Subject: Foldable mini camera drone for our web shop

Hello,

We sell gadgets and gifts online and want a foldable mini camera quadcopter, ready to fly, for beginners indoors or outside in still air. It sits at the cheap end of our range, and price matters more than picture quality. We expect to sell 200,000 a year.

It must go in a coat pocket and a small mailer. Folded, with battery and propellers on, it may be no more than 100 x 60 x 50 mm. Ready to fly it should weigh under 70 g. We will advertise 0.16 hours of flight, just under ten minutes, with control and a live picture on the phone out to 30 m. It should hold its height when the sticks are released and show in dim light which way the nose points. The user should be able to aim the camera anywhere from straight ahead to straight down before take-off.

Most returns come from dropped parcels and first flights. It has to survive a 1 m drop onto a hard floor, folded or open. People also force things, so 5 N sideways at the end of an open arm, or at whatever it lands on, must break nothing. A propeller that is held or caught must stop by itself.

Customers should change the battery and propellers without tools. Our returns bench should be able to fit a new motor with a small screwdriver and a soldering iron.

The battery travels by air, so it must pass the UN 38.3 transport tests. It charges from any USB port. The 2.4 GHz handset is bought in. Our existing propeller guards must fit: each has a socket for a 2 mm peg, pushed on from below, 8.8 mm inboard of the rotor axis.

Please send us a proposal.

Regards,
Product buying

# The design

**What the pocket leaves for the rotors**

The folded box, 100 x 60 x 50 mm, decides most of this design. The mass decides the rest: I budget 56 g, so each rotor lifts 14 g in a hover. Half of that mass is the cell at 18 g and four motors at 2.65 g.

Power for a given lift falls as the propeller grows, so I want the largest that folds away. With the arms folded along the body, the front and rear rotor axes lie 34.6 mm apart fore and aft. A 70 mm propeller makes that 105 mm long, which is too much. I take 55 mm, for about 90 mm. Turned in line with its arm, the folded rear propeller then ends about 0.8 mm short of the duct on the front motor's cover. It passes only about 0.1 mm under the guard peg there, which the hinges' play can close. So the peg must become shorter or the play smaller, and that fit is to be tried.

The arms are 42.7 mm long in front and 43.2 mm behind. Shorter arms could fold end to end, but about 25 mm of arm would put the front rotor axis at most 40 mm from the middle. Its disc would then blow down on the shell, whose shoulder is 18.2 mm out. So the arms have to overlap. Side by side in one plane, a second 7.2 mm arm on each flank takes the folded width from 52 to 66 mm. I put them in two planes instead, with the front pair high and the rear pair low.

The rear arm also steps down 3.2 mm before its motor. Without the step, the folded rear propeller's hub would stand 1.5 mm into the front arm. With it, 1.7 mm stays free.

**Motors and lift**

Each propeller sits directly on a 7 x 16 mm coreless motor. Gears would suit a larger, slower propeller, which the box forbids. Brushless motors need four three-phase controllers, too dear for this range.

I estimate 0.8 mN m at 21,000 rpm in a hover. The motor is rated at 0.9 mN m and peaks at 1.2. Thrust and torque both rise with speed squared, so full throttle gives 1.2/0.8 = 1.5 times the weight, or 21 g a rotor. The motor's own bushes carry that 0.2 N. Diagonal rotors turn the same way, so there are two hands of motor and of propeller.

**Hinges that click**

The hinge axes are vertical, so lift doesn't try to fold the arms. In steady flight it is mainly the motor's reaction that does, at up to about 1.2 mN m. Lift tilts the root with 0.21 N x 43 mm = 9 mN m, which goes into the seat below the hub and the ribs above it.

A clamped friction hinge would lose its grip as it wears. I use two acetal springs, one for each pair of arms, whose fingers click into notches in the hubs at both ends of travel. I estimate 35 to 55 mN m to leave a notch, about 1 N at the motor. On the crest a finger carries about 5.5 N, so its root sees 5.5 x 12 / (2.6 x 2.6²/6) = 23 MPa.

The shells form the stops. The rear one is the harder case: 5 N at the motor, 43.2 mm out, becomes 54 N at a contact 4 mm from the axis. The lug is solid there, and a dowel ties it to the top shell.

**Body, battery and boards**

The body is a stack. The camera board lies over the belly vents, then comes the battery, a thin deck, the flight board and the roof at 37.9 mm. A built-in battery would save a case and a latch, but nobody could change it. So an 800 mAh cell, 9 x 20 x 48 mm, sits in a welded case that slides in at the tail and latches. The case leaves 0.9 mm for the cell to swell. A protection board guards against overcharge, deep discharge and short circuit. The plug is keyed, and the USB charging lead, which holds the charger, fits the same socket one way round only.

At full throttle the motors take 4 x 2.0 A and the electronics about 0.4 A, against a 10 A connector. A stalled motor takes throttle x cell voltage / 0.7 ohm, up to 6 A. The flight board reads each motor's current, and as drawn cuts all four after 0.1 s above a fixed 3 A. That must become 0.6 of the stall current at the throttle set, for which the board must also read the cell's voltage. In a hover a motor gets about 3.7 x 21,000/46,000 + 1.2 x 0.7 = 2.5 V, so its limit would be 0.6 x 2.5 / 0.7 = 2.1 A against the 1.2 A it takes. At full throttle on 3.7 V it is 3.2 A against 2.0 A. A barometer under open-cell foam holds the height. Each radio has a quarter-wave wire aerial, and two 3 mm white lamps mark the nose.

The camera turns by hand. A servo would add mass and cost for a setting made before take-off. Two 2 mm pins turn in cheeks under the chin, and a 1 mm rubber ring squeezed into a 0.7 mm gap on each side holds the angle. Fingers on the housing stop it at level and at straight down.

**Making it by the hundred thousand**

At this volume I have 22 plastic pieces in each drone injection moulded. Shells, arms, covers and cases are ABS, which is stiff, cheap and easy to weld or cement. Propellers are polypropylene, which bends in a crash. Walls are 1.0 to 1.2 mm with draft. The shells part along a stepped rim and draw vertically. The nose fascia is separate because its lamp bores and slots run fore and aft. Boards are machine placed, and pads and the lens plate are die cut. Motors, cell, camera module, lamps, connectors, rings and screws are bought.

Each arm is a channel, open below, with a sleeve for the motor. Its cover closes the channel, cups the motor's tail and carries the landing foot and the guard peg. Motor leads, 110 mm long and without a joint, run along the channel and through the hub into the body.

**Assembly and service**

Motors go into the arms from below, then covers and one screw each. The camera springs up between its cheeks. Detent springs, camera board and arms drop into the lower shell, followed by the fascia with its lamps and the deck with plug and flight board. The motor, lamp and camera-board leads are soldered from above. The top shell closes everything, and four screws pass up through the hinge posts, so they clamp the shells and keep the arms in. Propellers press on, and the battery slides in last.

For a new motor the bench removes the cover screw and the four body screws, then melts off the glue dab, threads the new leads through the hinge and solders them on. The flight board stays in place.

**Check against the brief**

- Folded size: met, about 90 x 52 x 44 mm with the propellers turned in line with their arms.
- Mass: 56 g by estimate, where under 70 g is asked; to be weighed. A few grams of growth still pass.
- Flight time: missed. The motors take 4 x 1.2 A and the total is about 5.2 A, so 0.8 Ah / 5.2 A = 0.15 h even if the cell is emptied. Holding back a fifth leaves under 8 minutes. A 1,000 mAh cell adds about 4.5 g and cuts the lift margin from 1.5 to 1.4, so I keep the margin. With a fifth held back it would fall short too: 0.8 x 1.0 Ah / 5.2 A = 0.15 h, before its extra weight. So a question to you: can the shop advertise 7 minutes instead? The sum leaves 7.4, so a timed flight must confirm them first.
- 30 m range, height hold and picture: to be tested.
- Camera aim: met, 0 to 90 degrees.
- Nose lamps: fitted; visibility to be tested.
- 1 m drop: to be tested. It brings 0.55 J.
- 5 N at an arm: to be tested. I estimate up to 40 MPa around the stops, close to what ABS bears. That leaves too little in hand, so the stops need more wall or a stronger plastic before release.
- 5 N at a front foot: about 25 MPa in the leg, without the notch at its root, so it isn't shown to hold. The root needs a radius, and the peak there must be worked out. The path through cover and hinge is to be tested.
- 5 N at a rear foot: 5 N x 2 mm / 4.4 mm³ = 2 MPa in the stub, which ABS bears. The path above it is to be tested too.
- Held propeller: missed as drawn, and to be tested once changed. The fixed limit of 3 A misses a motor stalled below 3 A x 0.7 ohm = 2.1 V, which is half throttle on a full cell and 70% on one down to 3.0 V. The limit must fall with the throttle instead, which isn't in the model yet. A stalled motor then takes 1/0.6 = 1.7 times the limit at any setting, and about 1.3 times with its winding 60 degrees warmer. Tests must show that it trips down to idle, and that it doesn't trip at take-off or in normal flight. The drone can't be released before that.
- Battery without tools: met. Propellers press on by hand; their grip and pull-off force are to be tested.
- Motor change on the bench: planned for those two tools; threading the new leads is to be tried.
- UN 38.3: to be tested. USB charging: left to the bought lead, about 1.6 h at 0.5 A plus the final taper; to be tested.
- Guards: pegs at 8.8 mm, tapering from 2.07 to about 1.96 mm; grip to be tested.
- Price: not costed.

One more weak spot is hinge play. The hub has 0.2 mm of height to spare over contacts at least 5.5 mm apart, so a motor can rise by up to about 1.6 mm and lean by about 2 degrees. A tighter fit risks arms that stick, so flight tests must show whether the controller copes.

design.py (build123d, millimetres) builds the pieces and their assembly, and ends with product, the parts list, where each made piece names the folder of its shop programs. Its other words: bodies: what moves as one, the first standing still; joins: how the copies of a body hold; joints: a tree, each at 0 in the pose drawn; after: joints that move first; holds_by: the pair that keeps a setting, or hand, or load; lifted: off the floor for this move; stops: copies that meet at the end of a range; followers: pushed along until they touch; cables: drawn only; order: each copy with the way it comes from, and how far; show: about six seconds of the product at work; comes_out: pulls right out; limbs: a latch, tab or flap that bends as part of its piece; yearly: how many are made in a year; spec: the ratings, loads, sizes and flows of such a product; turn: leaves its place by turning; drives: what moves each axis; balances: it walks, flies, swims or balances. Part 1 of 3:

FILE: design.py
"""Folding mini camera quadcopter. The nose points to -y, so its own left side is +x. The shells, the deck and the detent springs are drawn in the product's frame."""
import math
from collections import namedtuple
from functools import cache

from build123d import *


# Mouldings
WALL, THIN, THICK = 1.0, 1.0, 1.2  # shells; ribs and cases; arms and end walls
DRAFT, ROUND_DRAFT, RIB_DRAFT = 1.0, 0.8, 0.6  # degrees
FIT, PLAY, LEAD_IN = 0.05, 0.2, 0.3  # gap at a seam, gap at a moving face, chamfer
FAR = 60  # reach of a cut that runs right through

# Thread-forming pan head screws 1.4
SCREW_D, SCREW_HEAD_D, SCREW_HEAD_H, SCREW_TIP = 1.4, 2.7, 1.16, 1.1
ARM_SCREW_L, BOARD_SCREW_L, BODY_SCREW_L = 3.5, 4, 7
PILOT_D, CLEAR_D, SPOT_D, BOSS_D = 1.1, 1.6, 3.0, 3.2

# Coreless motor 7 x 16
MOTOR_D, MOTOR_L, MOTOR_NOSE_D, MOTOR_NOSE_H = 7, 16, 2.5, 0.5
SHAFT_D, SHAFT_OUT, SHAFT_IN = 1.0, 5, 13
LEAD_D, LEAD_BEND = 0.6, 1.9  # motor leads

# Arms: x runs from the hinge to the motor, z from the underside of the root
Arm = namedtuple("Arm", "hinge z length angle fold hub drop screw peg_l window cover_x stop_ribs slots_at cup_slots outline")
FRONT = Arm(hinge=(15, -18.6), z=27.5, length=42.7, angle=-30, fold=113, hub=4.2, drop=0, screw=(21.5, -0.3), peg_l=3.1, window=(37, 225), cover_x=5, stop_ribs=(4.3, 6.8), slots_at=8, cup_slots=(8, 98),
            outline=[(0, -4.2), (6, -4.5), (42.7, -3.1), (42.7, 4.5), (16.5, 3.2), (14.8, 2.4), (7, 2.4), (0, 4.1)])
REAR = Arm(hinge=(16.4, 32.2), z=12.6, length=43.2, angle=21.5, fold=-106, hub=3.6, drop=3.2, screw=(18, 0), peg_l=2.6, window=(130, 272), cover_x=6.3, stop_ribs=(3.2, 5.7), slots_at=0, cup_slots=(0, 90, 270),
           outline=[(0, -3.6), (43.2, -3.6), (43.2, 3.6), (0, 3.6)])
ARM_H = 4.8
STEP_R, STEP_TOP_X, STEP_UNDER_X = 5.8, 29.2, 28.2  # the rear arm's step: its radius, and where it starts above and below
POST_D, POST_H, HUB_BORE, HUB_CEILING = 3.4, 2.9, 3.6, 2  # the lower shell's post rises past the leads into the hub's bore
HINGE_RIB_R, HUB_SLEEVE_D = 2.8, 5.5  # the hub turns between its seat and the top shell's ribs; the front one has a sleeve down to its seat
HUB_FOOT_ARC = (80, 170)  # the rear hub has only the inboard part of that sleeve, which leaves a way for its leads
STOP_RIB_END = 0.6  # ribs behind the face that meets the open stop leave a way for the leads
STOP_PAD = [(0.5, -5), (2.4, -2.4), (6.4, -2.4), (10.5, -5)]  # thickens the front arm's wall there
REAR_STOP_X = 7  # where the folded rear arm meets the shell
ARM_SPOT_DEPTH = 0.3  # under the screw's head

# Detent springs: two acetal forks, each with a nose in the left hub and one in the right
DETENT_AT, DETENT_DEPTH, DETENT_FLANK, DETENT_TIP = 166, 0.6, 52, 0.25  # the nose's bearing from the hinge, its lift, its flanks' slope and half its land
DETENT_PRELOAD = 0.35  # the forks are drawn free, so far into the hubs
FINGER_L, FINGER_T, SPRING_H, SPRING_BAR = 12, (2.6, 1.5), 2.6, (4.4, 1.8)  # thickness at root and tip; the bar's width and height
SPRING_PIN_D, SPRING_PIN_X, SPRING_EAR_X = 1.4, 7.7, 12.3  # the deck's walls stand on the rear fork's ears

# Motor pod: z from the underside of the beam beside it
POD_TOP, SLEEVE_D, LIP_D = 11.8, 9.1, 4.4
BAND_D, BAND_Z = 9.6, (1.7, 4.9)
MOTOR_Z = POD_TOP - THICK  # the can's shoulder
CRUSH_RIB_D, MOTOR_GRIP, GRIP_L = 0.8, 0.2, 3  # ribs in the sleeve, their interference on the can, and the seat's straight length
SLOT_W, SLOT_DEPTH, SLOT_ROOT_R, SLOTS = 1.9, 4.3, 3.2, 4
CUP_D, CUP_BORE, CUP_Z, CUP_SLOT_W, CUP_SLOT_H = 9.1, 7.2, -7.4, 1.7, 4.6
CUP_RIB_R, CUP_RIB_ANGLES = 2.6, (45, 135, 225, 315)  # these keep the motor from backing out
DUCT_R, DUCT_W, BEAM_END = 6.6, 3.6, 2.8
LOOP_W, LOOP_R, LOOP_Z = 4.9, (4.85, 5.9), (1.0, 2.2)  # the latch's loop on the arm
LOOP_CORNER = 0.8
HOOK_W, HOOK_R, HOOK_TOP, HOOK_BARB = 2.6, (4.25, 4.75), 3.4, 0.3  # its back leans away from the can to the first radius; its face has the second
HOOK_ROOT_Z, HOOK_SLIT = -2.3, 0.4  # two slits let the hook spring, since the loop is too thick to
PEG_D, PEG_BACK, PEG_WEB = 2.0, 8.8, 0.9  # takes a propeller guard; a web ties it to the duct
LEG_ANGLE, LEG_BACK, LEG_W = -64, (1.1, 1.9), (5.3, 4.3)  # at its root and at its foot
LEG_R, LEG_CHANNEL, LEG_TAPER = (3.0, 3.8), 2.5, 0.2  # radii of the channel's floor and lips
FOOT_D = 3.6

# Propeller 55: z from the hub's lower end
PROP_D, HUB_D, HUB_H, HUB_LIFT, HUB_DOME = 55, 3.6, 4.8, 1.0, 1.1
HUB_STEM, HUB_DIMPLE = (3, 1.4), (1.1, 0.25)  # diameter and height; diameter and depth
PROP_BORE, PROP_BORE_L = 0.95, 4.1  # pressed on the 1 mm shaft
BLADE_T, BLADE_EDGE, BLADE_Z, BLADE_CAMBER_R = 0.95, 0.4, 2.9, 20  # thickness
BLADE_PITCH = [(0.5, 24, 2.2), (7, 20, 3.7), (14, 15, 4.1), (21, 12, 3.7), (28.5, 10, 2.2)]  # radius, degrees, half width of the section
BLADE_PLAN = [(1, 1.3), (3, 2.3), (7, 3.3), (13, 3.8), (20, 3.3), (25, 2.1)]  # radius, half width

# Top shell
WAIST, SEAM_Z, SKIRT_Y = 13.8, 28.7, 24
SHOULDER, SHOULDER_Y, BROW_Z = 18.2, (-8.3, -3.3), 32.5
CROWN_Y, CROWN_Z, CROWN_R = 7, 37.9, 355  # the roof's highest point, and its radius fore and aft
ROOF_R, PANEL_R, PANEL_RISE, PANEL_BEVEL = 73, 160, 0.1, 15  # radii across
SHOULDER_ROUND = [(16.6, -2.0), (18, -2.8), (18.6, -4.3)]  # x, and z from the crown
WAIST_ROUND = [(12.1, -0.9), (13.3, -1.6), (13.9, -2.9)]
PANEL = [(9.2, -40), (11, -2.5), (10.1, -0.9), (9.6, 40)]
NOSE_Y, NOSE_R, NOSE_APEX_Y, NOSE_LEAN = -37.3, 38, -45.7, 7  # the two lamp facets run at 45 degrees to the apex
TAIL_Y, TAIL_R = 43, 50
TAIL_SLOPE = [(0.4, 30), (3.1, 33.7), (7.5, 36.8), (12, 39.9)]  # ahead of the tail's end, z
BUTTON_Y, BUTTON_R, BUTTON_SLOT, BUTTON_NECK, BUTTON_ROOT_Y = 3.9, 2.75, 0.6, 2.8, 8.5
BUTTON_GAP, BOARD_POST = 0.05, (4.3, 6.9)  # the tongue gives 0.3 before it would work the switch, so the gap may close
SYMBOL_R, SYMBOL_W, SYMBOL_DEPTH = 1.8, 0.4, 0.2
LUG = [(13, 25.7), (21.9, 31.1), (21.9, 34.8), (13, 41.3)]
LUG_Z = (9.7, 19.8)  # under the lower lug, over the upper one
LUG_BLEND = 1.2  # where the upper lug meets the waist
FORK_Z = (REAR.z, REAR.z + ARM_H + PLAY)
SHELL_DOWEL, SHELL_DOWEL_D, SHELL_DOWEL_L = (14.8, 37.6), 1.7, 1.8  # locates the shells on each other and ties the rear stop to both

# Lower shell
BELLY_Z, BELLY_HALF, BELLY_CHAMFER, BELLY_ROUND = 14, 12, 40, 3
FLOOR_Z = BELLY_Z + WALL
SHELF_Z = FRONT.z
BULKHEAD_Y = -26.6
FLANK = [(12.2, -28.8), (15, -26.4), (15, -4.5), (13, 0.5)]
FLANK_Z, FLANK_LEAN = 26, 8
CHIN = [(-38, 27.2), (-28, 24.6)]  # its underside: y, z
SHELF_UNDER = [(14.9, 24.6), (19, 27)]  # x, z
SCALLOP_AT, SCALLOP_D, SCALLOP_TOP = (18.9, -10.6), 9.8, 22.5  # takes the folded rear pod
KEEL_X, KEEL_Y = (9.2, 13.5), (18, 22, 26)
VENTS, VENT_PITCH, VENT_W, VENT_Y = 10, 1.75, 0.9, (-15.5, 14.3)
VENT_RIBS, VENT_RIB_Z = 6, (14.5, 15.4)  # cross ribs behind the slats
BLISTER, BLISTER_Y, BLISTER_H, BLISTER_HOLE, BLISTER_SLOPE, BLISTER_CORNER = (9, 10), 23, 1.4, 2.6, 30, 0.7
THUMB_HALF, THUMB_Y, THUMB_Z, THUMB_SLOPE = 5, -21, 16.3, 30  # notch behind the camera
GRIP_HALF, GRIP_Y = 7, 33.7  # notch under the battery
RAIL_X, RAIL_Y = 10.5, (-14, 16.5)  # the battery slides on these
KEY_Y, KEY_Z = (-5, 14), 21  # ribs that carry and locate the deck
FRONT_SCREW_Z, REAR_SCREW_Z = 26.2, 11.3
FRONT_STOP = [(12.8, -22), (17.7, -22), (17.7, -26.9), (15.85, -26.9), (15.85, -25.7), (14.4, -24.35), (12.8, -24.35)]  # buttress ahead of the open front arm, clear of the lamp
MOUTH_LEAD_IN = 0.6  # round the battery bay's mouth

# Nose fascia and lamps (T-1, 3 mm)
FASCIA = [(16.6, 28.2), (16.6, 33.4), (9.8, 33.7)]  # x, z
FASCIA_T, FASCIA_BACK_Y = 1.2, -27
GRILLE, GRILLE_DEPTH = [(9, 28.8), (6.6, 33.3)], 0.2
GRILLE_ROWS, GRILLE_PITCH, GRILLE_SLOT = [(5, 32.5), (6, 31), (7, 29.5)], 2.5, (2.0, 0.7)
TAB_X, TAB_W, TAB_Z = 3, 3, [(27.6, 28.9), (33, 34)]
LAMP_X, LAMP_Z, LAMP_FLARE = 13.7, 30.8, 7.5  # the well opens forward as a cone
LAMP_WELL_D, LAMP_SEAT_L = 3.15, 1.5
LED_D, LED_L, LED_FLANGE_D, LED_FLANGE_T, LED_PITCH, LED_LEG, LED_LEG_L = 3, 5.2, 3.8, 1, 2.54, 0.5, 1.4  # flange and legs

# Camera: built about its tilt axis
CAMERA_AT = (0, -31.5, 19)
CAMERA_FACE, CAMERA_FACE_Y, CAMERA_WIDEST, CAMERA_CORNER = (13.2, 7.2), -5.5, (17.4, 9.3), 1.2
CAMERA_SPLIT_Y, CAMERA_BACK, CAMERA_BACK_Y = 1.2, (15.6, 6.2), 3.2
PIVOT_D, PIVOT_IN, COLLAR_D, RING_CORD, RING_GAP = 2, 0.75, 4, 1, 0.7  # an O-ring 2 x 1 on each pivot is the tilt's friction
CHEEK_X, CHEEK = 10.05, [(-34.6, 27), (-33.8, 17.3), (-29.4, 16.3), (-29, 27)]  # they hang from the chin and spring over the pivots
CHEEK_TAPER, CHEEK_CORNER = 2.5, 0.7  # their outer faces thicken toward the chin
CHEEK_RAMP = (0.55, 1.1)  # on their inner lower edges: the pivots spread them by these
STOP_X, STOP_R, STOP = 4.6, 7.3, (2.4, 1.6)  # fingers that end the tilt
DOWEL_X, DOWEL_D, DOWEL_L = 5.4, 1.2, 2.2
FLEX_SLOT, FLEX_Z = (13.2, 0.9), 1.6  # passes the 12.5 mm tail of a 24-way flex at 0.5 pitch
PLATE, PLATE_T, PLATE_CORNER = (12, 6.2), 0.5, 0.6
LENS_D, BARREL_D, HOLDER, HOLDER_Y = 3.2, 5, 6.5, (-1.6, 0.4)  # a 1/5 inch sensor on its flex, in the stock 6.5 x 6.5 holder with an M5 lens barrel
FLEX_FOLD = 0.4  # room for the flex to fold back round the holder's edge
SENSOR_PAD_W, SENSOR_PAD_PITCH = 4, 2.2
SENSOR_FOAM, SENSOR_SQUEEZE = (5, 4, 1), 0.3  # between the sensor's back and the pads

# Battery
CELL, CELL_SEAL, CELL_Y, CELL_TAB_X = (20, 48, 9), 2, -6.2, 7.8  # lithium polymer 902048, its sealed edge included
CELL_END_Y = CELL_Y + CELL[1] - CELL_SEAL
PACK_HALF, PACK_Y, PACK_Z, PACK_LEAD_IN = 11.2, -14.5, (17.8, 30.1), 0.7  # leaves 0.9 over the cell for it to swell
LID_T = 1.1
LID_Z = PACK_Z[1] - LID_T
PAD, PAD_T, TAPE_T, PAD_CORNER = (16, 36), 0.3, 0.5, 0.5
LATCH_W, LATCH_T, LATCH_Y, LATCH_TOP = 9, (1.7, 1.1), (25, 43), 32.7  # it stands over the closed lid; thickness at root and tip
LATCH_BARB_Y, LATCH_CATCH, LATCH_PLAY = 38, 0.65, 0.3
CATCH_Z = LATCH_TOP + 3 * FIT
LID_DRAFT, WELD_RIDGE = 0.55, 0.3  # for the slides that core under the latch; the ridge that melts in the ultrasonic weld
PLUG_Z, BLADE_PITCH_X, CONTACT = 24, 4, (0.4, 2.2)  # two-way blade connector
SOCKET, PLUG, PLUG_FLANGE, BLADE_OUT, BLADE_TAG = (7.4, 3.8, 3.8), (7.4, 2.3, 3.8), 0.6, 2.8, 1.2
PLUG_KEY, PLUG_KEY_Z, SOCKET_PLAY = (1.2, 3.2, 0.8), 1.2, 0.25  # the polarising key stands out further than the blades

# Inner deck
DECK_HALF, DECK_Y, DECK_Z = 12.55, (-11.1, 38.6), (17.7, 31.4)
DECK_NECK, DECK_NOSE_Y, DECK_WALL_Z = 8.4, -19, 20.5
RISER_Y, RISER_GROOVE = 36.5, (1.3, 0.35)  # the rear motors' leads rise in a groove outside the bay's wall
RISER_POCKET = [(11.8, 33), (14.4, 33), (14.4, 34.4), (13, 36), (13, RISER_Y + 2), (11.8, RISER_Y + 2)]  # in the lower shell, under the bay: their slack lies here
LATCH_GAP = (LATCH_W / 2 + 1, 20)
HOLD_DOWN = (8.5, 33)  # pins of the top shell on the deck

# Boards
BOARD_T = 0.8
FLIGHT_Z, FLIGHT = 32.1, [(8.4, -25), (8.4, -6), (11, -6), (11, 17)]
FLIGHT_TOP = FLIGHT_Z + BOARD_T
FLIGHT_SCREW, FLIGHT_PIN, FLIGHT_PIN_D, FLIGHT_RIB_Y = (3.8, -17.4), (3.5, 15), 1.2, 2
SWITCH_Y, SWITCH, SWITCH_H, SWITCH_KEY_D, SWITCH_TRAVEL = 2.2, (4.2, 3.2, 1.8), 2.5, 1.6, 0.2
BARO_AT, FOAM = (7.6, 2.2), (5, 5, 3)
VIDEO_Z, VIDEO = FLOOR_Z + TAPE_T, [(6.6, -20.4), (6.6, -23), (11.2, -23), (11.2, -16.6), (9.6, -15), (9.6, 16.4)]
TAPE, TAPE_Y = (14, 3.5), (-17.8, 14.6)
GUARD, GUARD_Y = (19.6, 8.4), PACK_Y + SOCKET[1] + BOARD_T  # protection board
AERIAL_D, AERIAL_RISE, AERIAL_L = 0.6, 0.9, (16, 13.5)  # quarter wave at 2.4 GHz
RADIO_AERIAL_AT, WIFI_AERIAL_AT = (-6.2, 15.4), (-6.2, 14)
# Wire pads on the left half of the flight board and the camera board; the motors' minus first, the lamps' plus first
FRONT_MOTOR_PADS, REAR_MOTOR_PADS = [(7, -17.1), (7, -19)], [(9.7, 13.6), (9.7, 15.6)]
LAMP_PADS, BATTERY_PAD = [(7.2, -23.9), (7.2, -22.3)], (BLADE_PITCH_X / 2, -22.4)
LINK_PADS = [((3.9, -23.9), (10, -21.8)), ((-3.9, -23.9), (-8, -21.8)), ((0, -23.9), (8, -21.8))]
LOOP_OVER_Y = -27  # leads from below rise here, ahead of the flight board, and turn back onto its top
FLEX_Y = -20.3  # the mouth of the flex connector
DAB, DAB_PITCH = (2, 3.4, 0.8), 1.95


def tan(degrees):
    return math.tan(math.radians(degrees))


def polar(r, degrees):
    return r * math.cos(math.radians(degrees)), r * math.sin(math.radians(degrees))


def both(half):
    """A symmetric outline from its +x half."""
    return [*half, *[(-x, y) for x, y in reversed(half)]]


def pair(solid):
    """A feature on the +x side, and its twin."""
    return [solid, solid.mirror(Plane.YZ)]


def span(x0, x1, y0, y1):
    return [(x0, y0), (x1, y0), (x1, y1), (x0, y1)]


def shrunk(points, by):
    """The outline moved inward, with sharp corners."""
    corners = [Vector(*p) for p in points]
    turn = math.copysign(1, sum(a.cross(b).Z for a, b in zip(corners, corners[1:] + corners[:1])))
    normals = [Vector(0, 0, turn).cross(b - a).normalized() for a, b in zip(corners, corners[1:] + corners[:1])]
    return [tuple(p + (m + n) * (by / (1 + m.dot(n))))[:2] for p, m, n in zip(corners, normals[-1:] + normals, normals)]


def block(points, z0, z1, draft=0, inset=0, at=None):
    """An outline drawn from z0 to z1, narrowing toward z1 by the draft. It has its true size at height at."""
    slope = math.copysign(tan(draft), (z1 - z0) * draft)
    rings = [[(x, y, z) for x, y in shrunk(points, inset + slope * (z - (z0 if at is None else at)))] for z in (z0, z1)]
    sides = [[rings[0][k - 1], rings[0][k], rings[1][k], rings[1][k - 1]] for k in range(len(points))]
    return Solid(Shell([Face(Wire.make_polygon(ring)) for ring in rings + sides])).fix()


def section(points, plane, start, end):
    """An outline on a plane, extruded from start to end along that plane's normal."""
    with BuildPart() as bar:
        with BuildSketch(plane.offset(start)):
            Polygon(*points, align=None)
        extrude(amount=end - start, dir=plane.z_dir)
    return bar.part


def along_x(points, x0=-FAR, x1=FAR):
    return section(points, Plane.YZ, x0, x1)


def along_y(points, y0=-FAR, y1=FAR):
    return section(points, Plane.XZ, -y1, -y0)


def turned(profile, x=0, y=0, arc=360, facing=0):
    """An (r, z) outline revolved about an upright axis."""
    with BuildPart() as ring:
        with BuildSketch(Plane(origin=(x, y, 0), x_dir=polar(1, facing - arc / 2), z_dir=polar(1, facing - arc / 2 - 90))):
            Polygon(*profile, align=None)
        revolve(axis=Axis((x, y, 0), (0, 0, 1)), revolution_arc=arc)
    return ring.part


def pin(at, d, z0, z1, draft=0, tip=0, mouth=0):
    """A round pin or core pin from z0 to z1. tip: chamfer on its end; mouth: flare at its root."""
    way, r = math.copysign(1, z1 - z0), d / 2
    end = r - abs(z1 - z0) * tan(draft)
    root = [(r + mouth, z0), (r, z0 + way * mouth)] if mouth else [(r, z0)]
    nose = [(end, z1 - way * tip), (end - tip, z1)] if tip else [(end, z1)]
    return turned([(0, z0), *root, *nose, (0, z1)], *at)


def on_arm(arm, x, y, folded=False):
    """Where a point of a left arm lies in plan."""
    return tuple(Vector(x, y).rotate(Axis.Z, arm.angle + arm.fold * folded) + Vector(*arm.hinge))[:2]


# ---------------------------------------------------------------- body

def over_crown(outline, y0=-50, y1=50):
    """A cross section (x, and z from the crown) swept along the roof's arc."""
    axis = Axis((0, CROWN_Y, CROWN_Z - CROWN_R), (-1, 0, 0))
    start, end = (math.degrees(math.asin((y - CROWN_Y) / CROWN_R)) for y in (y0, y1))
    with BuildPart() as roof:
        revolve(outline.moved(Plane.XZ.location).translate((0, CROWN_Y, CROWN_Z)).rotate(axis, start), axis, end - start)
    return roof.part


def sag(x, radius):
    return radius - math.sqrt(radius ** 2 - x ** 2)


def roof_section(inset):
    top, (x0, _), (x1, z1), (x2, z2) = -PANEL_RISE - inset, *SHOULDER_ROUND
    edge = [(x0 - inset / 4, top - sag(x0 - inset / 4, ROOF_R)), (x1 - inset * 0.7, z1 - inset * 0.7), (x2 - inset, z2 - inset / 4)]
    with BuildSketch() as outline:
        with BuildLine():
            Bezier(edge[0], (0, 2 * top - edge[0][1]), both(edge)[-1])
            ThreePointArc(*edge)
            ThreePointArc(*both(edge)[3:])
            Polyline(edge[2], (edge[2][0] + 1, -25), (-edge[2][0] - 1, -25), both(edge)[3])
        make_face()
    return outline.face()


def panel_section():
    with BuildSketch() as outline:
        with BuildLine():
            crown = Bezier((WAIST, -sag(WAIST, PANEL_R)), (0, sag(WAIST, PANEL_R)), (-WAIST, -sag(WAIST, PANEL_R)))
            Polyline(crown @ 0, (WAIST, -3), (-WAIST, -3), crown @ 1)
        make_face()
    return outline.face()


def waist_edge(inset):
    """What is taken off the waist's top edge: round outside, a chamfer inside."""
    start, middle, end = [(x - inset * 0.7, z - inset * 0.55) for x, z in WAIST_ROUND]
    with BuildSketch() as outline:
        with BuildLine():
            rise = 0.5 if inset else 0
            if inset:
                Line((start[0], start[1] + rise), (end[0], end[1] + rise))
            else:
                ThreePointArc(start, middle, end)
            Polyline((start[0], start[1] + rise), (start[0], 2), (WAIST + 2, 2), (WAIST + 2, end[1] + rise), (end[0], end[1] + rise))
        make_face()
    return outline.face()


@cache
def nose_form(inset, lean):
    """All that lies behind the three faces of the nose. With a positive lean they overhang."""
    z0, z1 = BROW_Z + 9, BROW_Z - 17
    r0, r1 = (NOSE_R - inset + tan(lean) * (z - BROW_Z) for z in (z0 + 1, z1 - 1))
    with BuildPart() as form:
        add(block([(0, NOSE_APEX_Y), (40, NOSE_APEX_Y + 40), (40, FAR), (-40, FAR), (-40, NOSE_APEX_Y + 40)], z0, z1, lean, inset, BROW_Z))
        add(turned([(r0, z0 + 1), (FAR, z0 + 1), (FAR, z1 - 1), (r1, z1 - 1)], 0, NOSE_Y + NOSE_R, 60, -90), mode=Mode.SUBTRACT)
    return form.part


def behind_tail(profile, inset=0):
    """All that lies behind the round tail. profile: (ahead of its end, z), rising."""
    line = [(TAIL_R - ahead, z) for ahead, z in profile]
    return turned(shrunk([*line, (TAIL_R + 25, line[-1][1]), (TAIL_R + 25, line[0][1])], -inset), 0, TAIL_Y - TAIL_R, 70, 90)


def shoulder_plan(rear_y):
    return both([(SHOULDER, NOSE_APEX_Y), (SHOULDER, SHOULDER_Y[0]), (WAIST - (BROW_Z - SEAM_Z) * tan(DRAFT), SHOULDER_Y[1]), (WAIST - (BROW_Z - SEAM_Z) * tan(DRAFT), rear_y)])


@cache
def hood(inset):
    """The top shell's outer body, or with an inset the room in it."""
    with BuildPart() as body:
        add(over_crown(roof_section(inset)))
        if not inset:
            add(over_crown(panel_section()) & block(both(PANEL), BROW_Z, CROWN_Z + 1, PANEL_BEVEL, at=CROWN_Z - 0.6))  # raised centre panel
        add(block(shoulder_plan(TAIL_Y + 3), FORK_Z[1] - inset, CROWN_Z + 2, DRAFT, inset, BROW_Z), mode=Mode.INTERSECT)
        add(nose_form(inset, -DRAFT), mode=Mode.INTERSECT)
        add(behind_tail([(0, LUG_Z[0]), *TAIL_SLOPE], inset), mode=Mode.SUBTRACT)
        add(pair(over_crown(waist_edge(inset), SHOULDER_Y[1] + 0.3 + inset)), mode=Mode.SUBTRACT)
    return body.part


def fascia_window(inset=0):
    return along_y(shrunk(both(FASCIA), inset), -FAR, FASCIA_BACK_Y)


def tab_stop_y(z):
    """The back of the fascia's tabs."""
    return NOSE_Y + sag(TAB_X + TAB_W / 2, NOSE_R) + (BROW_Z - z) * tan(NOSE_LEAN) + WALL + THIN + PLAY


def under_top_shell():
    """What is left open under the top shell's stepped rim."""
    rim = [(-FAR, BROW_Z), (SHOULDER_Y[0], BROW_Z), (SHOULDER_Y[0], SEAM_Z), (SKIRT_Y, SEAM_Z), (SKIRT_Y, FORK_Z[1]), (FAR, FORK_Z[1]), (FAR, 0), (-FAR, 0)]
    beside = block(span(WAIST, FAR, -FAR, 0), SEAM_Z - 1, BROW_Z, -DRAFT, at=SEAM_Z)
    bay = both([(PACK_HALF + 0.5, 0), (PACK_HALF + PLAY, PACK_Z[1] + PLAY), (LATCH_W / 2 + 0.6, PACK_Z[1] + PLAY), (LATCH_W / 2 + 0.5, CATCH_Z)])
    x, y, z = PACK_HALF + PLAY + FIT, TAIL_Y - sag(PACK_HALF, TAIL_R) - MOUTH_LEAD_IN - PLAY, PACK_Z[1] + PLAY
    jambs = block(both([(x, y), (x + 1, y + 1), (x + 1, FAR)]), z - FIT, 0, -DRAFT)
    lintel = behind_tail([(2.4, z - 1), (-0.6, z + 2)]) & block(span(-x, x, 0, FAR), 0, FAR, DRAFT, at=z)
    return [along_x(rim), *pair(beside), along_y(bay, LATCH_BARB_Y - 1, FAR), jambs, lintel, fascia_window()]


def hinge_boss(arm, root_z):
    """A boss that goes down the hub's bore to the lower shell's post and takes the body screw. Its four ribs end over the hub."""
    over_hub, reach = arm.z + ARM_H + PLAY, HINGE_RIB_R
    with BuildPart() as boss:
        add([pin(arm.hinge, POST_D + FIT, over_hub, root_z), pin(arm.hinge, POST_D + FIT, over_hub, arm.z + POST_H, ROUND_DRAFT, LEAD_IN)])
        for x, y in ((reach, THIN / 2), (THIN / 2, reach)):
            add(block(span(-x, x, -y, y), over_hub, root_z).translate(arm.hinge))
    return pair(boss.part)


def lug_blend():
    """The cove between an upper lug and the waist."""
    x, z = WAIST + (SEAM_Z - LUG_Z[1]) * tan(DRAFT), LUG_Z[1]
    with BuildPart() as cove:
        with BuildSketch(Plane.XZ):
            Polygon(*span(x - WALL / 2, x + LUG_BLEND - FIT, z - THIN / 2, z + LUG_BLEND - FIT), align=None)
            with Locations((x + LUG_BLEND - FIT, z + LUG_BLEND - FIT)):
                Circle(LUG_BLEND, mode=Mode.SUBTRACT)
        extrude(amount=-FAR)
        add(block(LUG, FORK_Z[1], z + LUG_BLEND + 1, DRAFT), mode=Mode.INTERSECT)
    return cove.part


def make_top_shell():
    ceiling = CROWN_Z + 1
    with BuildPart() as inside:  # all that hangs from the roof
        add(hinge_boss(FRONT, ceiling))
        add(pair(block(span(WAIST - WALL - FIT, WAIST - 2 * FIT, SHOULDER_Y[0] - FIT, SHOULDER_Y[1] - 0.3), SEAM_Z, ceiling, -RIB_DRAFT)))  # wall behind the folded arm
        add(pair(pin(HOLD_DOWN, 2, ceiling, DECK_Z[1], DRAFT)))
        add(pair(pin(on_finger(FRONT, 0, FINGER_L + 1), 1.8, ceiling, spring_z(FRONT) + SPRING_H + FIT, DRAFT)))  # hold the front detent spring on its pins
        add(block(span(-FOAM[0] / 2, FOAM[0] / 2, -FOAM[1] / 2, FOAM[1] / 2), FLIGHT_TOP + FOAM[2], ceiling).translate(BARO_AT))  # land for the barometer's foam
        add(pair(block(span(TAB_X - THIN / 2, TAB_X + THIN / 2, tab_stop_y(TAB_Z[1][0]), tab_stop_y(TAB_Z[1][0]) + 2), TAB_Z[1][0], ceiling)))
        add(block(span(-LATCH_W / 2, LATCH_W / 2, LATCH_BARB_Y + LATCH_PLAY, LATCH_BARB_Y + LATCH_PLAY + THIN), CATCH_Z, ceiling))  # the battery's catch
        add(pin((0, SWITCH_Y), 1.4, ceiling, FLIGHT_TOP + SWITCH_H + BUTTON_GAP, DRAFT))  # presses the switch
        add(pair(pin(BOARD_POST, 1.5, ceiling, FLIGHT_TOP, DRAFT)))  # hold the board down, and set the gap over the switch
        add(over_crown(roof_section(WALL / 2)) - behind_tail([(0, LUG_Z[0]), *TAIL_SLOPE], WALL / 2), mode=Mode.INTERSECT)
    with BuildPart() as lug:
        add(block(LUG, FORK_Z[1], LUG_Z[1], DRAFT))
        add(block(LUG, FORK_Z[1], LUG_Z[1] - THIN, DRAFT, THIN), mode=Mode.SUBTRACT)
        add(lug_blend())
        add(behind_tail([(0, LUG_Z[0]), *TAIL_SLOPE], FIT), mode=Mode.SUBTRACT)
    with BuildPart() as shell:
        add(hood(0))
        add(hood(WALL), mode=Mode.SUBTRACT)
        add(under_top_shell(), mode=Mode.SUBTRACT)
        add(inside.part)
        add(pair(lug.part))
        add(hinge_boss(REAR, LUG_Z[1] - THIN / 2))
        add(pair(pin(SHELL_DOWEL, SHELL_DOWEL_D, LUG_Z[1] - THIN / 2, FORK_Z[1] - SHELL_DOWEL_L, RIB_DRAFT, LEAD_IN)))
        for arm, seat in ((FRONT, FRONT_SCREW_Z), (REAR, REAR_SCREW_Z)):
            add(pair(pin(arm.hinge, PILOT_D, arm.z + POST_H, seat + BODY_SCREW_L + 0.5, mouth=0.2)), mode=Mode.SUBTRACT)
        with BuildSketch(Plane.XY.offset(ceiling)):  # the slot that frees the power button's tongue
            for grow, mode in ((BUTTON_SLOT, Mode.ADD), (0, Mode.SUBTRACT)):
                with Locations((0, BUTTON_Y)):
                    Circle(BUTTON_R + grow, mode=mode)
                    Rectangle(BUTTON_NECK + 2 * grow, BUTTON_ROOT_Y - BUTTON_Y, align=(Align.CENTER, Align.MIN), mode=mode)
        extrude(amount=-3, mode=Mode.SUBTRACT)
        with BuildSketch(Plane.XY.offset(CROWN_Z - SYMBOL_DEPTH)):  # the power sign, sunk in it
            with Locations((0, BUTTON_Y)):
                Circle(SYMBOL_R + SYMBOL_W / 2)
                Circle(SYMBOL_R - SYMBOL_W / 2, mode=Mode.SUBTRACT)
                Rectangle(SYMBOL_R, 2 * SYMBOL_R, align=(Align.CENTER, Align.MAX), mode=Mode.SUBTRACT)
                Rectangle(SYMBOL_W, SYMBOL_R + SYMBOL_W, align=(Align.CENTER, Align.MAX))
        extrude(amount=1, mode=Mode.SUBTRACT)
    return shell.part


def belly_form(inset):
    """All that lies above the belly, its chamfers and its round front edge."""
    rise = 8
    with BuildPart() as form:
        with BuildSketch(Plane.YZ) as side:
            Polygon(*span(BULKHEAD_Y - 1 + inset, FAR, BELLY_Z + inset, FAR), align=None)
            fillet(side.vertices().group_by(Axis.X)[0].sort_by(Axis.Y)[0], BELLY_ROUND + 1 - inset)
        extrude(amount=FAR, both=True)
        add(along_y(shrunk(both([(BELLY_HALF, BELLY_Z), (BELLY_HALF + rise, BELLY_Z + rise * tan(BELLY_CHAMFER)), (BELLY_HALF + rise, FAR)]), inset)), mode=Mode.INTERSECT)
    return form.part


def keel(inset):
    """The fairing that runs down from the belly to a lower lug."""
    (x0, x1), (y0, y1, y2), top = KEEL_X, KEEL_Y, FORK_Z[1] + 2 * inset
    with BuildPart() as fairing:
        add(along_y(shrunk([(x0 - 1.5, BELLY_Z + 1.5), (x1, LUG_Z[0]), (x1 + 0.2, top), (x0 - 1.5, top)], inset)))
        add(along_x(shrunk([(y0 - 0.5, top), (y0, BELLY_Z + FIT), (y1, BELLY_Z + FIT), (y2, LUG_Z[0]), (FAR, LUG_Z[0]), (FAR, top)], inset)), mode=Mode.INTERSECT)
    return fairing.part


def beside_keel():
    return along_y([(0, 0), (KEEL_X[1], 0), (KEEL_X[1], LUG_Z[0]), (KEEL_X[0], BELLY_Z), (0, BELLY_Z)])


@cache
def tub(inset):
    """The lower shell's trunk, or with an inset the room in it."""
    top = SEAM_Z + 12 * bool(inset)
    with BuildPart() as body:
        add(block(both([(FLANK[0][0] + 0.3, BULKHEAD_Y - 0.2), (WAIST, BULKHEAD_Y + 1.6), (WAIST, TAIL_Y + 3)]), top, BELLY_Z - 1, DRAFT, inset, SEAM_Z))
        add(belly_form(inset), mode=Mode.INTERSECT)
        add(pair(keel(inset)))
        blister = span(-BLISTER[0] / 2, BLISTER[0] / 2, BLISTER_Y - BLISTER[1] / 2, BLISTER_Y + BLISTER[1] / 2)
        blister = block(blister, FLOOR_Z + FIT if inset else BELLY_Z + FIT, BELLY_Z - BLISTER_H + inset, BLISTER_SLOPE, inset * 1.15, BELLY_Z)
        add(blister if inset else blister.fillet(BLISTER_CORNER, blister.edges().group_by(Axis.Z)[1]))
        add(block(span(-THUMB_HALF, THUMB_HALF, -FAR, THUMB_Y), BELLY_Z - 1, THUMB_Z + inset, DRAFT, -inset, BELLY_Z)
            & along_x(shrunk([(-FAR, BELLY_Z - 2), (THUMB_Y + 2 * tan(THUMB_SLOPE), BELLY_Z - 2), (THUMB_Y - 5 * tan(THUMB_SLOPE), BELLY_Z + 5), (-FAR, BELLY_Z + 5)], -inset)), mode=Mode.SUBTRACT)
        add(block(span(-GRIP_HALF, GRIP_HALF, GRIP_Y, FAR), LUG_Z[0], top + 1, DRAFT, -inset, BELLY_Z), mode=Mode.SUBTRACT)
        add(behind_tail([(0.2, LUG_Z[0] - 1), (-0.4, top + 1)], inset), mode=Mode.SUBTRACT)
    return body.part


@cache
def head(inset):
    """The chin and the shelves under the front arms, or with an inset the room in the chin."""
    top = BROW_Z + 2 * inset
    with BuildPart() as body:
        plan = span(-SHOULDER, SHOULDER, NOSE_APEX_Y, FRONT.hinge[1] - FRONT.hub) if inset else shoulder_plan(0)
        add(block(plan, top, SHELF_UNDER[0][1] - 1, 2 * DRAFT, inset, BROW_Z))
        add(nose_form(inset, NOSE_LEAN), mode=Mode.INTERSECT)
        add(along_x(shrunk([*CHIN, (FAR, CHIN[1][1]), (FAR, FAR), (CHIN[0][0] - 5, FAR)], inset)), mode=Mode.INTERSECT)
        add(along_y(shrunk(both([*SHELF_UNDER, (SHELF_UNDER[1][0] + 5, FAR)]), inset)), mode=Mode.INTERSECT)
    return body.part


def over_lower_shell():
    """What is left open over the lower shell's stepped rim. The edges of the two windows are the arms' stops."""
    stop, tip = FRONT.outline[1:3]
    front = [on_arm(FRONT, -6, FRONT.outline[0][1] + 0.3), on_arm(FRONT, *stop), on_arm(FRONT, *tip), (FAR, 5), (WAIST, 5), (WAIST, SHOULDER_Y[0]), (0, SHOULDER_Y[0]), (0, FRONT.hinge[1])]
    rear = [on_arm(REAR, -REAR.hub - PLAY, REAR.hub), on_arm(REAR, REAR.length, REAR.hub), on_arm(REAR, REAR.length, -REAR.hub, True), on_arm(REAR, REAR_STOP_X, -REAR.hub, True), (WAIST - 2 * WALL, on_arm(REAR, REAR_STOP_X, -REAR.hub, True)[1])]
    rim = [(SHOULDER_Y[0] - 1, FAR), (SHOULDER_Y[0] - 1, SEAM_Z), (SKIRT_Y - FIT, SEAM_Z), (SKIRT_Y - FIT - 0.2, FORK_Z[1]), (FAR, FORK_Z[1]), (FAR, FAR)]
    risers = block(RISER_POCKET, FORK_Z[0], FORK_Z[1] + FIT, -RIB_DRAFT)
    sill = behind_tail([(-MOUTH_LEAD_IN, FORK_Z[1] - 2 * MOUTH_LEAD_IN), (2 * MOUTH_LEAD_IN, FORK_Z[1] + MOUTH_LEAD_IN)]) & block(span(-DECK_HALF, DECK_HALF, 0, FAR), 0, FAR)
    return [*pair(block(front, SHELF_Z, FAR, -RIB_DRAFT)), *pair(block(rear, FORK_Z[0], FORK_Z[1] + FIT, -RIB_DRAFT)), *pair(risers), sill, along_x(rim), along_y(both([(FASCIA[0][0], FASCIA[0][1]), (FASCIA[0][0] + 0.1, FAR)]), -FAR, FASCIA_BACK_Y)]


def camera_notch():
    """Lets the camera's flex in. The stop fingers meet its sill when the camera is level, and its front edge when it looks down."""
    front, back, inner, outer = CAMERA_AT[1] - STOP[1] / 2, BULKHEAD_Y - 0.8, STOP_X - STOP[0] / 2 - LEAD_IN, STOP_X + STOP[0] / 2 + LEAD_IN
    return block(both([(inner, back), (inner, front), (outer, front), (outer, BULKHEAD_Y + 2)]), CAMERA_AT[2] - STOP[1] / 2, FAR)


def pivot_holes():
    return pin((0, 0), PIVOT_D + PLAY, CHEEK_X - WALL, FAR).moved(Location(CAMERA_AT, (0, 90, 0)))


def cheek():
    """One side of the camera's fork."""
    inner, outer, z, foot = CHEEK_X - WALL / 2, CHEEK_X + WALL / 2, CAMERA_AT[2], (CHEEK[1][1] + CHEEK[2][1]) / 2
    ramp, up = CHEEK_RAMP
    with BuildPart() as plate:
        with BuildSketch(Plane.YZ.offset(inner - 1)) as side:
            Polygon(*CHEEK, align=None)
            fillet(side.vertices().sort_by(Axis.Y)[:2], CHEEK_CORNER)
        extrude(amount=4, dir=(1, 0, 0))
        add(along_y([(inner - 10 * tan(RIB_DRAFT), z + 10), (inner + (z - foot - up) * tan(RIB_DRAFT), foot + up), (inner + ramp, foot), (inner + ramp + FIT, z - 5),
                     (outer - 5 * tan(RIB_DRAFT), z - 5), (outer, z), (outer + 10 * tan(CHEEK_TAPER), z + 10)]), mode=Mode.INTERSECT)
        add(nose_form(FIT, NOSE_LEAN), mode=Mode.INTERSECT)
        add([tub(WALL / 2), head(WALL / 2)], mode=Mode.SUBTRACT)
    return plate.part


def make_lower_shell():
    with BuildPart() as flank:
        add(block(both(FLANK), SHELF_Z, BELLY_Z - 1, DRAFT, at=FLANK_Z))
        (x0, y0), (x1, y1) = FLANK[:2]
        add(block(both([(x0 - 3, y0 - 3 * (y1 - y0) / (x1 - x0)), (x1 + 6, y1 + 6 * (y1 - y0) / (x1 - x0)), (x1 + 6, FAR)]), SHELF_Z + 1, BELLY_Z - 2, FLANK_LEAN, FIT, FLANK_Z), mode=Mode.INTERSECT)
        add(along_y(both([(BELLY_HALF, BELLY_Z), (BELLY_HALF + 8, BELLY_Z + 8 * tan(BELLY_CHAMFER)), (BELLY_HALF + 8, FAR)])), mode=Mode.INTERSECT)
        add(block(span(-FAR, x0, -FAR, FAR), 0, FAR, RIB_DRAFT, at=BELLY_Z), mode=Mode.SUBTRACT)
    with BuildPart() as lug:
        add(block(LUG, FORK_Z[1], LUG_Z[0], DRAFT, at=FORK_Z[0]))
        stop = block([on_arm(REAR, x, y) for x, y in span(-10, 10, REAR.hub - PLAY, 20)], FORK_Z[1] + 1, LUG_Z[0], -RIB_DRAFT, at=FORK_Z[0])  # the corner behind the open arm stays solid
        add(block(LUG, FORK_Z[1], LUG_Z[0] + THIN, DRAFT, WALL, FORK_Z[0]) - stop, mode=Mode.SUBTRACT)
        add(pin(SHELL_DOWEL, SHELL_DOWEL_D + 2 * FIT, FORK_Z[1], FORK_Z[0] - 1, RIB_DRAFT, mouth=0.15), mode=Mode.SUBTRACT)
        add(beside_keel(), mode=Mode.SUBTRACT)
        add(behind_tail([(0.2, LUG_Z[0] - 1), (-0.4, SEAM_Z + 1)], FIT), mode=Mode.SUBTRACT)
    with BuildPart() as shell:
        add([tub(0), head(0), *pair(flank.part), *pair(lug.part)])
        add([tub(WALL), head(WALL)], mode=Mode.SUBTRACT)
        for plan, top in ((FRONT_STOP, BROW_Z), (FRONT_STOP[:3] + [(FRONT_STOP[0][0], FRONT_STOP[2][1])], LAMP_Z - LED_FLANGE_D / 2 - PLAY)):  # the buttress, and its foot under the lamp
            add(pair(block(plan, top, CHIN[1][1], -RIB_DRAFT, at=SEAM_Z) & head(WALL / 2)))
        add(over_lower_shell(), mode=Mode.SUBTRACT)
        add(pair(pin(SCALLOP_AT, SCALLOP_D + 0.2, BELLY_Z - 1, SCALLOP_TOP, DRAFT, 0.6)), mode=Mode.SUBTRACT)
        add(pair(cheek()))
        add([camera_notch(), *pair(pivot_holes())], mode=Mode.SUBTRACT)
        # hinges: a seat and a post for each arm, and the body screw through its middle
        add(pair(pin(REAR.hinge, 2 * REAR.hub - PLAY, LUG_Z[0] + THIN - PLAY, FORK_Z[0], DRAFT)))
        for arm, seat in ((FRONT, FRONT_SCREW_Z), (REAR, REAR_SCREW_Z)):
            add(pair(pin(arm.hinge, POST_D, arm.z - PLAY, arm.z + POST_H, RIB_DRAFT, LEAD_IN)))
            add(pair(pin(arm.hinge, CLEAR_D, seat - 1, arm.z + POST_H + 1)), mode=Mode.SUBTRACT)
            add(pair(pin(arm.hinge, SPOT_D, seat, LUG_Z[0] - 1, -ROUND_DRAFT)), mode=Mode.SUBTRACT)
        # pins of the detent springs, the front ones on posts
        add(pair(pin(spring_pin(FRONT), SPRING_PIN_D + THICK, spring_z(FRONT), CHIN[1][1], -DRAFT) & head(WALL / 2)))
        for arm in (FRONT, REAR):
            add(pair(pin(spring_pin(arm), SPRING_PIN_D, spring_z(arm) - PLAY, spring_z(arm) + SPRING_BAR[1] + LEAD_IN, tip=LEAD_IN)))
        # rails, sills and keys
        add(pair(block(span(RAIL_X - THIN / 2, RAIL_X + THIN / 2, *RAIL_Y), PACK_Z[0] - FIT, FLOOR_Z - FIT, -RIB_DRAFT)))
        add(pair(block(span(GRIP_HALF + FIT, GRIP_HALF + THIN, GRIP_Y + WALL, TAIL_Y - 1.4), FORK_Z[1] - FIT, PACK_Z[0] - FIT)))
        for y in KEY_Y:
            add(pair(block(span(DECK_HALF - THIN, WAIST - WALL / 2, y - WALL / 2, y + WALL / 2), KEY_Z, BELLY_Z, -RIB_DRAFT) & tub(WALL / 2)))
        add(pair(block(span(TAB_X - THIN / 2, TAB_X + THIN / 2, tab_stop_y(TAB_Z[0][0]), tab_stop_y(TAB_Z[0][0]) + 1.2), TAB_Z[0][1], CHIN[0][1] - 0.8)))
        with BuildSketch(Plane.XY.offset(BELLY_Z - BLISTER_H - 1)):  # belly vents
            with Locations((0, sum(VENT_Y) / 2)):
                with GridLocations(VENT_PITCH, 1, VENTS, 1):
                    Rectangle(VENT_W, VENT_Y[1] - VENT_Y[0])
            with Locations((0, BLISTER_Y)):
                Circle(BLISTER_HOLE / 2)
        extrude(amount=BLISTER_H + 3, mode=Mode.SUBTRACT)
        with BuildSketch(Plane.XY.offset(VENT_RIB_Z[0])):
            with Locations((0, sum(VENT_Y) / 2)):
                with GridLocations(1, (VENT_Y[1] - VENT_Y[0]) / (VENT_RIBS + 1), 1, VENT_RIBS):
                    Rectangle(VENTS * VENT_PITCH, VENT_W)
        extrude(amount=VENT_RIB_Z[1] - VENT_RIB_Z[0])
    return shell.part


def lamp_place(side=1):
    """On the back of the lamp's seat, with z pointing forward."""
    return Location((side * LAMP_X, FASCIA_BACK_Y, LAMP_Z), (90, 0, 0))


def fascia_tabs():
    return [tab for z0, z1 in TAB_Z for tab in pair(block(span(TAB_X - TAB_W / 2, TAB_X + TAB_W / 2, -FAR, tab_stop_y(z0) - FIT), z0, z1))]

def make_nose_fascia():
    with BuildPart() as tubes:
        add(pair(pin((0, 0), LAMP_WELL_D + 2 * THICK + 0.7, 0, 9, -DRAFT).moved(lamp_place())))
        add(nose_form(FASCIA_T / 2, NOSE_LEAN), mode=Mode.INTERSECT)
    with BuildPart() as tabs:
        add(fascia_tabs())
        add(nose_form(WALL + 2 * FIT, NOSE_LEAN) & nose_form(WALL + FIT, -DRAFT), mode=Mode.INTERSECT)
    with BuildPart() as fascia:
        add(nose_form(0, NOSE_LEAN))
        add(nose_form(FASCIA_T + FIT, NOSE_LEAN), mode=Mode.SUBTRACT)
        add(tubes.part)
        add(fascia_window(FIT), mode=Mode.INTERSECT)
        add(tabs.part)
        add(along_y(both(GRILLE), -FAR, FASCIA_BACK_Y) - nose_form(GRILLE_DEPTH, NOSE_LEAN), mode=Mode.SUBTRACT)
        with BuildSketch(Plane.XZ.offset(-FASCIA_BACK_Y)):
            for count, z in GRILLE_ROWS:
                with Locations((0, z)):
                    with GridLocations(GRILLE_PITCH, 1, count, 1):
                        SlotOverall(*GRILLE_SLOT)
        extrude(amount=15, mode=Mode.SUBTRACT)
        add(pair(pin((0, 0), LED_D + FIT, 0, 9, mouth=LEAD_IN).moved(lamp_place())), mode=Mode.SUBTRACT)
        add(pair(pin((0, 0), LAMP_WELL_D, LAMP_SEAT_L, 10, -LAMP_FLARE).moved(lamp_place())), mode=Mode.SUBTRACT)
    return fascia.part


def on_finger(arm, back, along):
    """A point of a left detent finger in plan: back from the middle of the notch's flanks, and along the finger toward its root."""
    return tuple(Vector(arm.hub - DETENT_DEPTH / 2 + back, along).rotate(Axis.Z, DETENT_AT) + Vector(*arm.hinge))[:2]


def spring_z(arm):
    """The underside of a detent spring: the front one lies under the flight board, the rear one on the floor under the battery."""
    return FLIGHT_Z - PLAY - SPRING_H if arm is FRONT else FLOOR_Z


def spring_pin(arm):
    return SPRING_PIN_X, on_finger(arm, 0, FINGER_L)[1] - SPRING_BAR[0] / 2


def detent_spring(arm):
    """A bar on two pins of the lower shell, with a finger to each hub"""
    z0, z1, (root, tip) = spring_z(arm), spring_z(arm) + SPRING_H, FINGER_T
    land, face = -DETENT_DEPTH / 2 - DETENT_PRELOAD, DETENT_DEPTH / 2 + 3 * FIT
    half, y1 = DETENT_TIP + (face - land) / tan(DETENT_FLANK), on_finger(arm, 0, FINGER_L)[1]
    outer, inner, y0 = on_finger(arm, -root / 2, FINGER_L), on_finger(arm, root / 2, FINGER_L), y1 - SPRING_BAR[0]
    nose = [on_finger(arm, *p) for p in ((face, half), (land, DETENT_TIP), (land, -DETENT_TIP), (face, -half), (face + tip, -half))]
    heel = [(outer[0], y0)] if arm is FRONT else [(SPRING_EAR_X, y0), (SPRING_EAR_X, outer[1] - 1)]
    with BuildPart() as finger:
        add(block([(inner[0] - 1, y0), *heel, outer, *nose, inner, (inner[0] - 1, y1)], z0, z1))
        add(turned([(0, z1 - 0.6), (arm.hub - DETENT_DEPTH - DETENT_PRELOAD - FIT, z1 - 0.6), (arm.hub - DETENT_DEPTH + PLAY, z1), (0, z1)], *arm.hinge), mode=Mode.SUBTRACT)  # lead-in for the hub
        if arm is REAR:
            add(along_y([(SPRING_EAR_X - 1, z0), (SPRING_EAR_X + FIT, z0), (SPRING_EAR_X + FIT, z0 + 1)], 0, outer[1] + 2), mode=Mode.SUBTRACT)  # clears the belly's chamfer
    with BuildPart() as spring:
        add(block(span(-inner[0], inner[0], y0, y1), z0, z0 + SPRING_BAR[1]))
        add(pair(finger.part))
        add(pair(pin(spring_pin(arm), SPRING_PIN_D + 2 * FIT, z0, z1, mouth=0.2)), mode=Mode.SUBTRACT)
    return spring.part


def make_front_detent_spring():
    return detent_spring(FRONT)


def make_rear_detent_spring():
    return detent_spring(REAR)


BULKHEAD = (PACK_Y - PLUG_FLANGE - THICK, PACK_Y - PLUG_FLANGE)


def plug_slot():
    """The battery plug slides up this, with a flange on each side of the bulkhead."""
    half = PLUG[0] / 2 + FIT
    return along_y(both([(half + LEAD_IN, DECK_WALL_Z - FIT), (half + 0.1, DECK_WALL_Z + 0.6), (half, PLUG_Z + PLUG[2] / 2)]), -FAR, BULKHEAD[1] + PLAY)


def under_deck():
    """What is left open under the deck's walls, with notches for the keys."""
    low = DECK_Z[0]
    notches = [p for y in KEY_Y for p in ((y - 0.9, low), (y - WALL / 2 - FIT, KEY_Z), (y + WALL / 2 + FIT, KEY_Z), (y + 0.9, low))]
    return along_x([(-FAR, low), *notches, (FAR, low), (FAR, 0), (-FAR, 0)])


def make_deck():
    """Roof and walls of the battery bay. It carries the flight board and the battery plug"""
    rim, top = DECK_Z
    roof, (width, depth) = top - THIN, RISER_GROOVE
    with BuildPart() as deck:
        add(block(span(-DECK_HALF, DECK_HALF, *DECK_Y), rim, top, RIB_DRAFT))
        add(block(span(-DECK_HALF + THIN, DECK_HALF - THIN, -FAR, FAR), rim, roof, RIB_DRAFT), mode=Mode.SUBTRACT)
        add(under_deck(), mode=Mode.SUBTRACT)
        add(pair(block(span(DECK_HALF - depth, FAR, RISER_Y - width / 2, RISER_Y + width / 2), rim - 1, top + 1, -RIB_DRAFT, at=rim)), mode=Mode.SUBTRACT)
        add(block(span(-LATCH_GAP[0], LATCH_GAP[0], LATCH_GAP[1], FAR), roof, top), mode=Mode.SUBTRACT)
        # neck, bulkhead and screw bosses
        x, y = FLIGHT_SCREW
        add(block(both([(x + BOSS_D / 2, DECK_NOSE_Y), (x + BOSS_D / 2, BULKHEAD[0]), (DECK_NECK, BULKHEAD[0]), (DECK_NECK, DECK_Y[0] + 1)]), roof, top))
        add(block(span(-DECK_NECK + 0.2, DECK_NECK - 0.2, *BULKHEAD), roof, DECK_WALL_Z, RIB_DRAFT, at=PLUG_Z))
        add(pair(block(span(DECK_NECK - 1.3, DECK_NECK - 0.4, BULKHEAD[1] - PLAY, PACK_Y), roof, DECK_WALL_Z + 1, RIB_DRAFT, at=roof)))  # the battery stops on these
        add(plug_slot(), mode=Mode.SUBTRACT)
        add(pair(pin(FLIGHT_SCREW, BOSS_D - 0.2, roof, FLIGHT_Z + BOARD_T - BOARD_SCREW_L - 0.5, DRAFT)))
        add(pair(pin(FLIGHT_SCREW, BOSS_D - 0.2, top, FLIGHT_Z, DRAFT)))
        add(pair(pin(FLIGHT_SCREW, PILOT_D, FLIGHT_Z, roof - 3, mouth=0.2)), mode=Mode.SUBTRACT)
        # seats of the flight board
        add(block(span(-5, 5, FLIGHT_RIB_Y - THIN / 2, FLIGHT_RIB_Y + THIN / 2), top, FLIGHT_Z))
        add(pair(pin(FLIGHT_PIN, 2.2, top, FLIGHT_Z)))
        add(pair(pin(FLIGHT_PIN, FLIGHT_PIN_D - 0.1, FLIGHT_Z, FLIGHT_Z + BOARD_T + 0.2, tip=0.2)))
    return deck.part


# ---------------------------------------------------------------- arms

def under_line(arm, z, start, inset=0):
    """All that lies under a line along the arm at height z. On a rear arm the line steps down, and an inset runs parallel to the step."""
    run, angle = math.sqrt(4 * STEP_R * arm.drop - arm.drop ** 2), math.acos(1 - arm.drop / (2 * STEP_R))
    with BuildPart() as solid:
        with BuildSketch(Plane.XZ):
            with BuildLine():
                a, b = (start, z - inset), (start + run, z - inset - arm.drop)
                if arm.drop:
                    middle = (start + (STEP_R - inset) * math.sin(angle), z - STEP_R + (STEP_R - inset) * math.cos(angle))
                    TangentArc(a, middle, tangent=(1, 0))
                    TangentArc(b, middle, tangent=(-1, 0))
                    Polyline(a, (-FAR, a[1]), (-FAR, -FAR), (2 * FAR, -FAR), (2 * FAR, b[1]), b)
                else:
                    Polyline(*span(-FAR, 2 * FAR, -FAR, a[1]), close=True)
            make_face()
        extrude(amount=FAR, both=True)
    return solid.part


def arm_plan(arm, inset, z0, z1, draft):
    """Hub and beam."""
    with BuildPart() as plan:
        add(pin((0, 0), 2 * (arm.hub - inset), 0, z1, ROUND_DRAFT * bool(draft)))
        add(block([(x + inset * (x == arm.length) - (inset - 0.01) * (x == 0), y) for x, y in arm.outline], z0, z1, draft, inset + 0.01, 0))
    return plan.part


def at_pod(arm, turn=0):
    return Location((arm.length, 0, -arm.drop), (0, 0, turn))


def radial_slot(width, z0, z1, r0):
    """A slot through a round wall, open at z0 and round at z1."""
    way = math.copysign(1, z1 - z0)
    with BuildPart() as slot:
        with BuildSketch(Plane.YZ.offset(r0)):
            with BuildLine():
                end = ThreePointArc((width / 2, z1 - way * width / 2), (0, z1), (-width / 2, z1 - way * width / 2))
                flare = width / 2 + abs(z1 - z0) * tan(DRAFT)
                Polyline(end @ 0, (flare, z0), (-flare, z0), end @ 1)
            make_face()
        extrude(amount=3)
    return slot.part


def sector(r0, r1, z0, z1, start, end):
    return turned(span(r0, r1, z0, z1), arc=end - start, facing=(start + end) / 2)


def lead_window(arm):
    """Lets the motor's leads out of the hub at every angle of the hinge."""
    window = sector(HUB_BORE / 2 + PLAY, arm.hub + 1.2, -1, HUB_CEILING, *arm.window)
    return window + sector(HUB_BORE / 2 + PLAY, HUB_SLEEVE_D / 2 + 2 * LEAD_D, -1, HUB_CEILING, 0, 90) if arm is FRONT else window


def hub_foot(arm):
    """Stands on the seat inboard of the post, where the rotor's lift presses the hub down."""
    if arm is FRONT:
        return [pin((0, 0), HUB_SLEEVE_D, 0, HUB_CEILING), sector(1, arm.hub - THIN, 0, HUB_CEILING, arm.window[1], 280)]
    end = pin(polar((HUB_SLEEVE_D + HUB_BORE) / 4, HUB_FOOT_ARC[1]), (HUB_SLEEVE_D - HUB_BORE) / 2 - FIT / 2, 0, HUB_CEILING)
    return [sector(1, HUB_SLEEVE_D / 2, 0, HUB_CEILING, *HUB_FOOT_ARC), end]


def detent_notches(arm):
    """One for the open arm and one for the folded."""
    floor, mouth = arm.hub - DETENT_DEPTH - 2 * FIT, arm.hub + PLAY
    half = lambda r: DETENT_TIP + (r - arm.hub + DETENT_DEPTH) / tan(DETENT_FLANK)
    notch = block([(floor, half(floor)), (floor, -half(floor)), (mouth, -half(mouth)), (mouth, half(mouth))], HUB_CEILING, ARM_H + 1, -RIB_DRAFT, at=ARM_H - 1.5)
    return [notch.rotate(Axis.Z, DETENT_AT - arm.angle - turn) for turn in (0, arm.fold)]


def motor_seat():
    """Takes a 7 mm coreless motor. Crush ribs in it grip the can."""
    r = MOTOR_D / 2
    return turned([(0, BAND_Z[0]), (r + 0.1 + LEAD_IN, BAND_Z[0]), (r + 0.1, BAND_Z[0] + LEAD_IN), (r, MOTOR_Z - GRIP_L), (r, MOTOR_Z), (0, MOTOR_Z)])
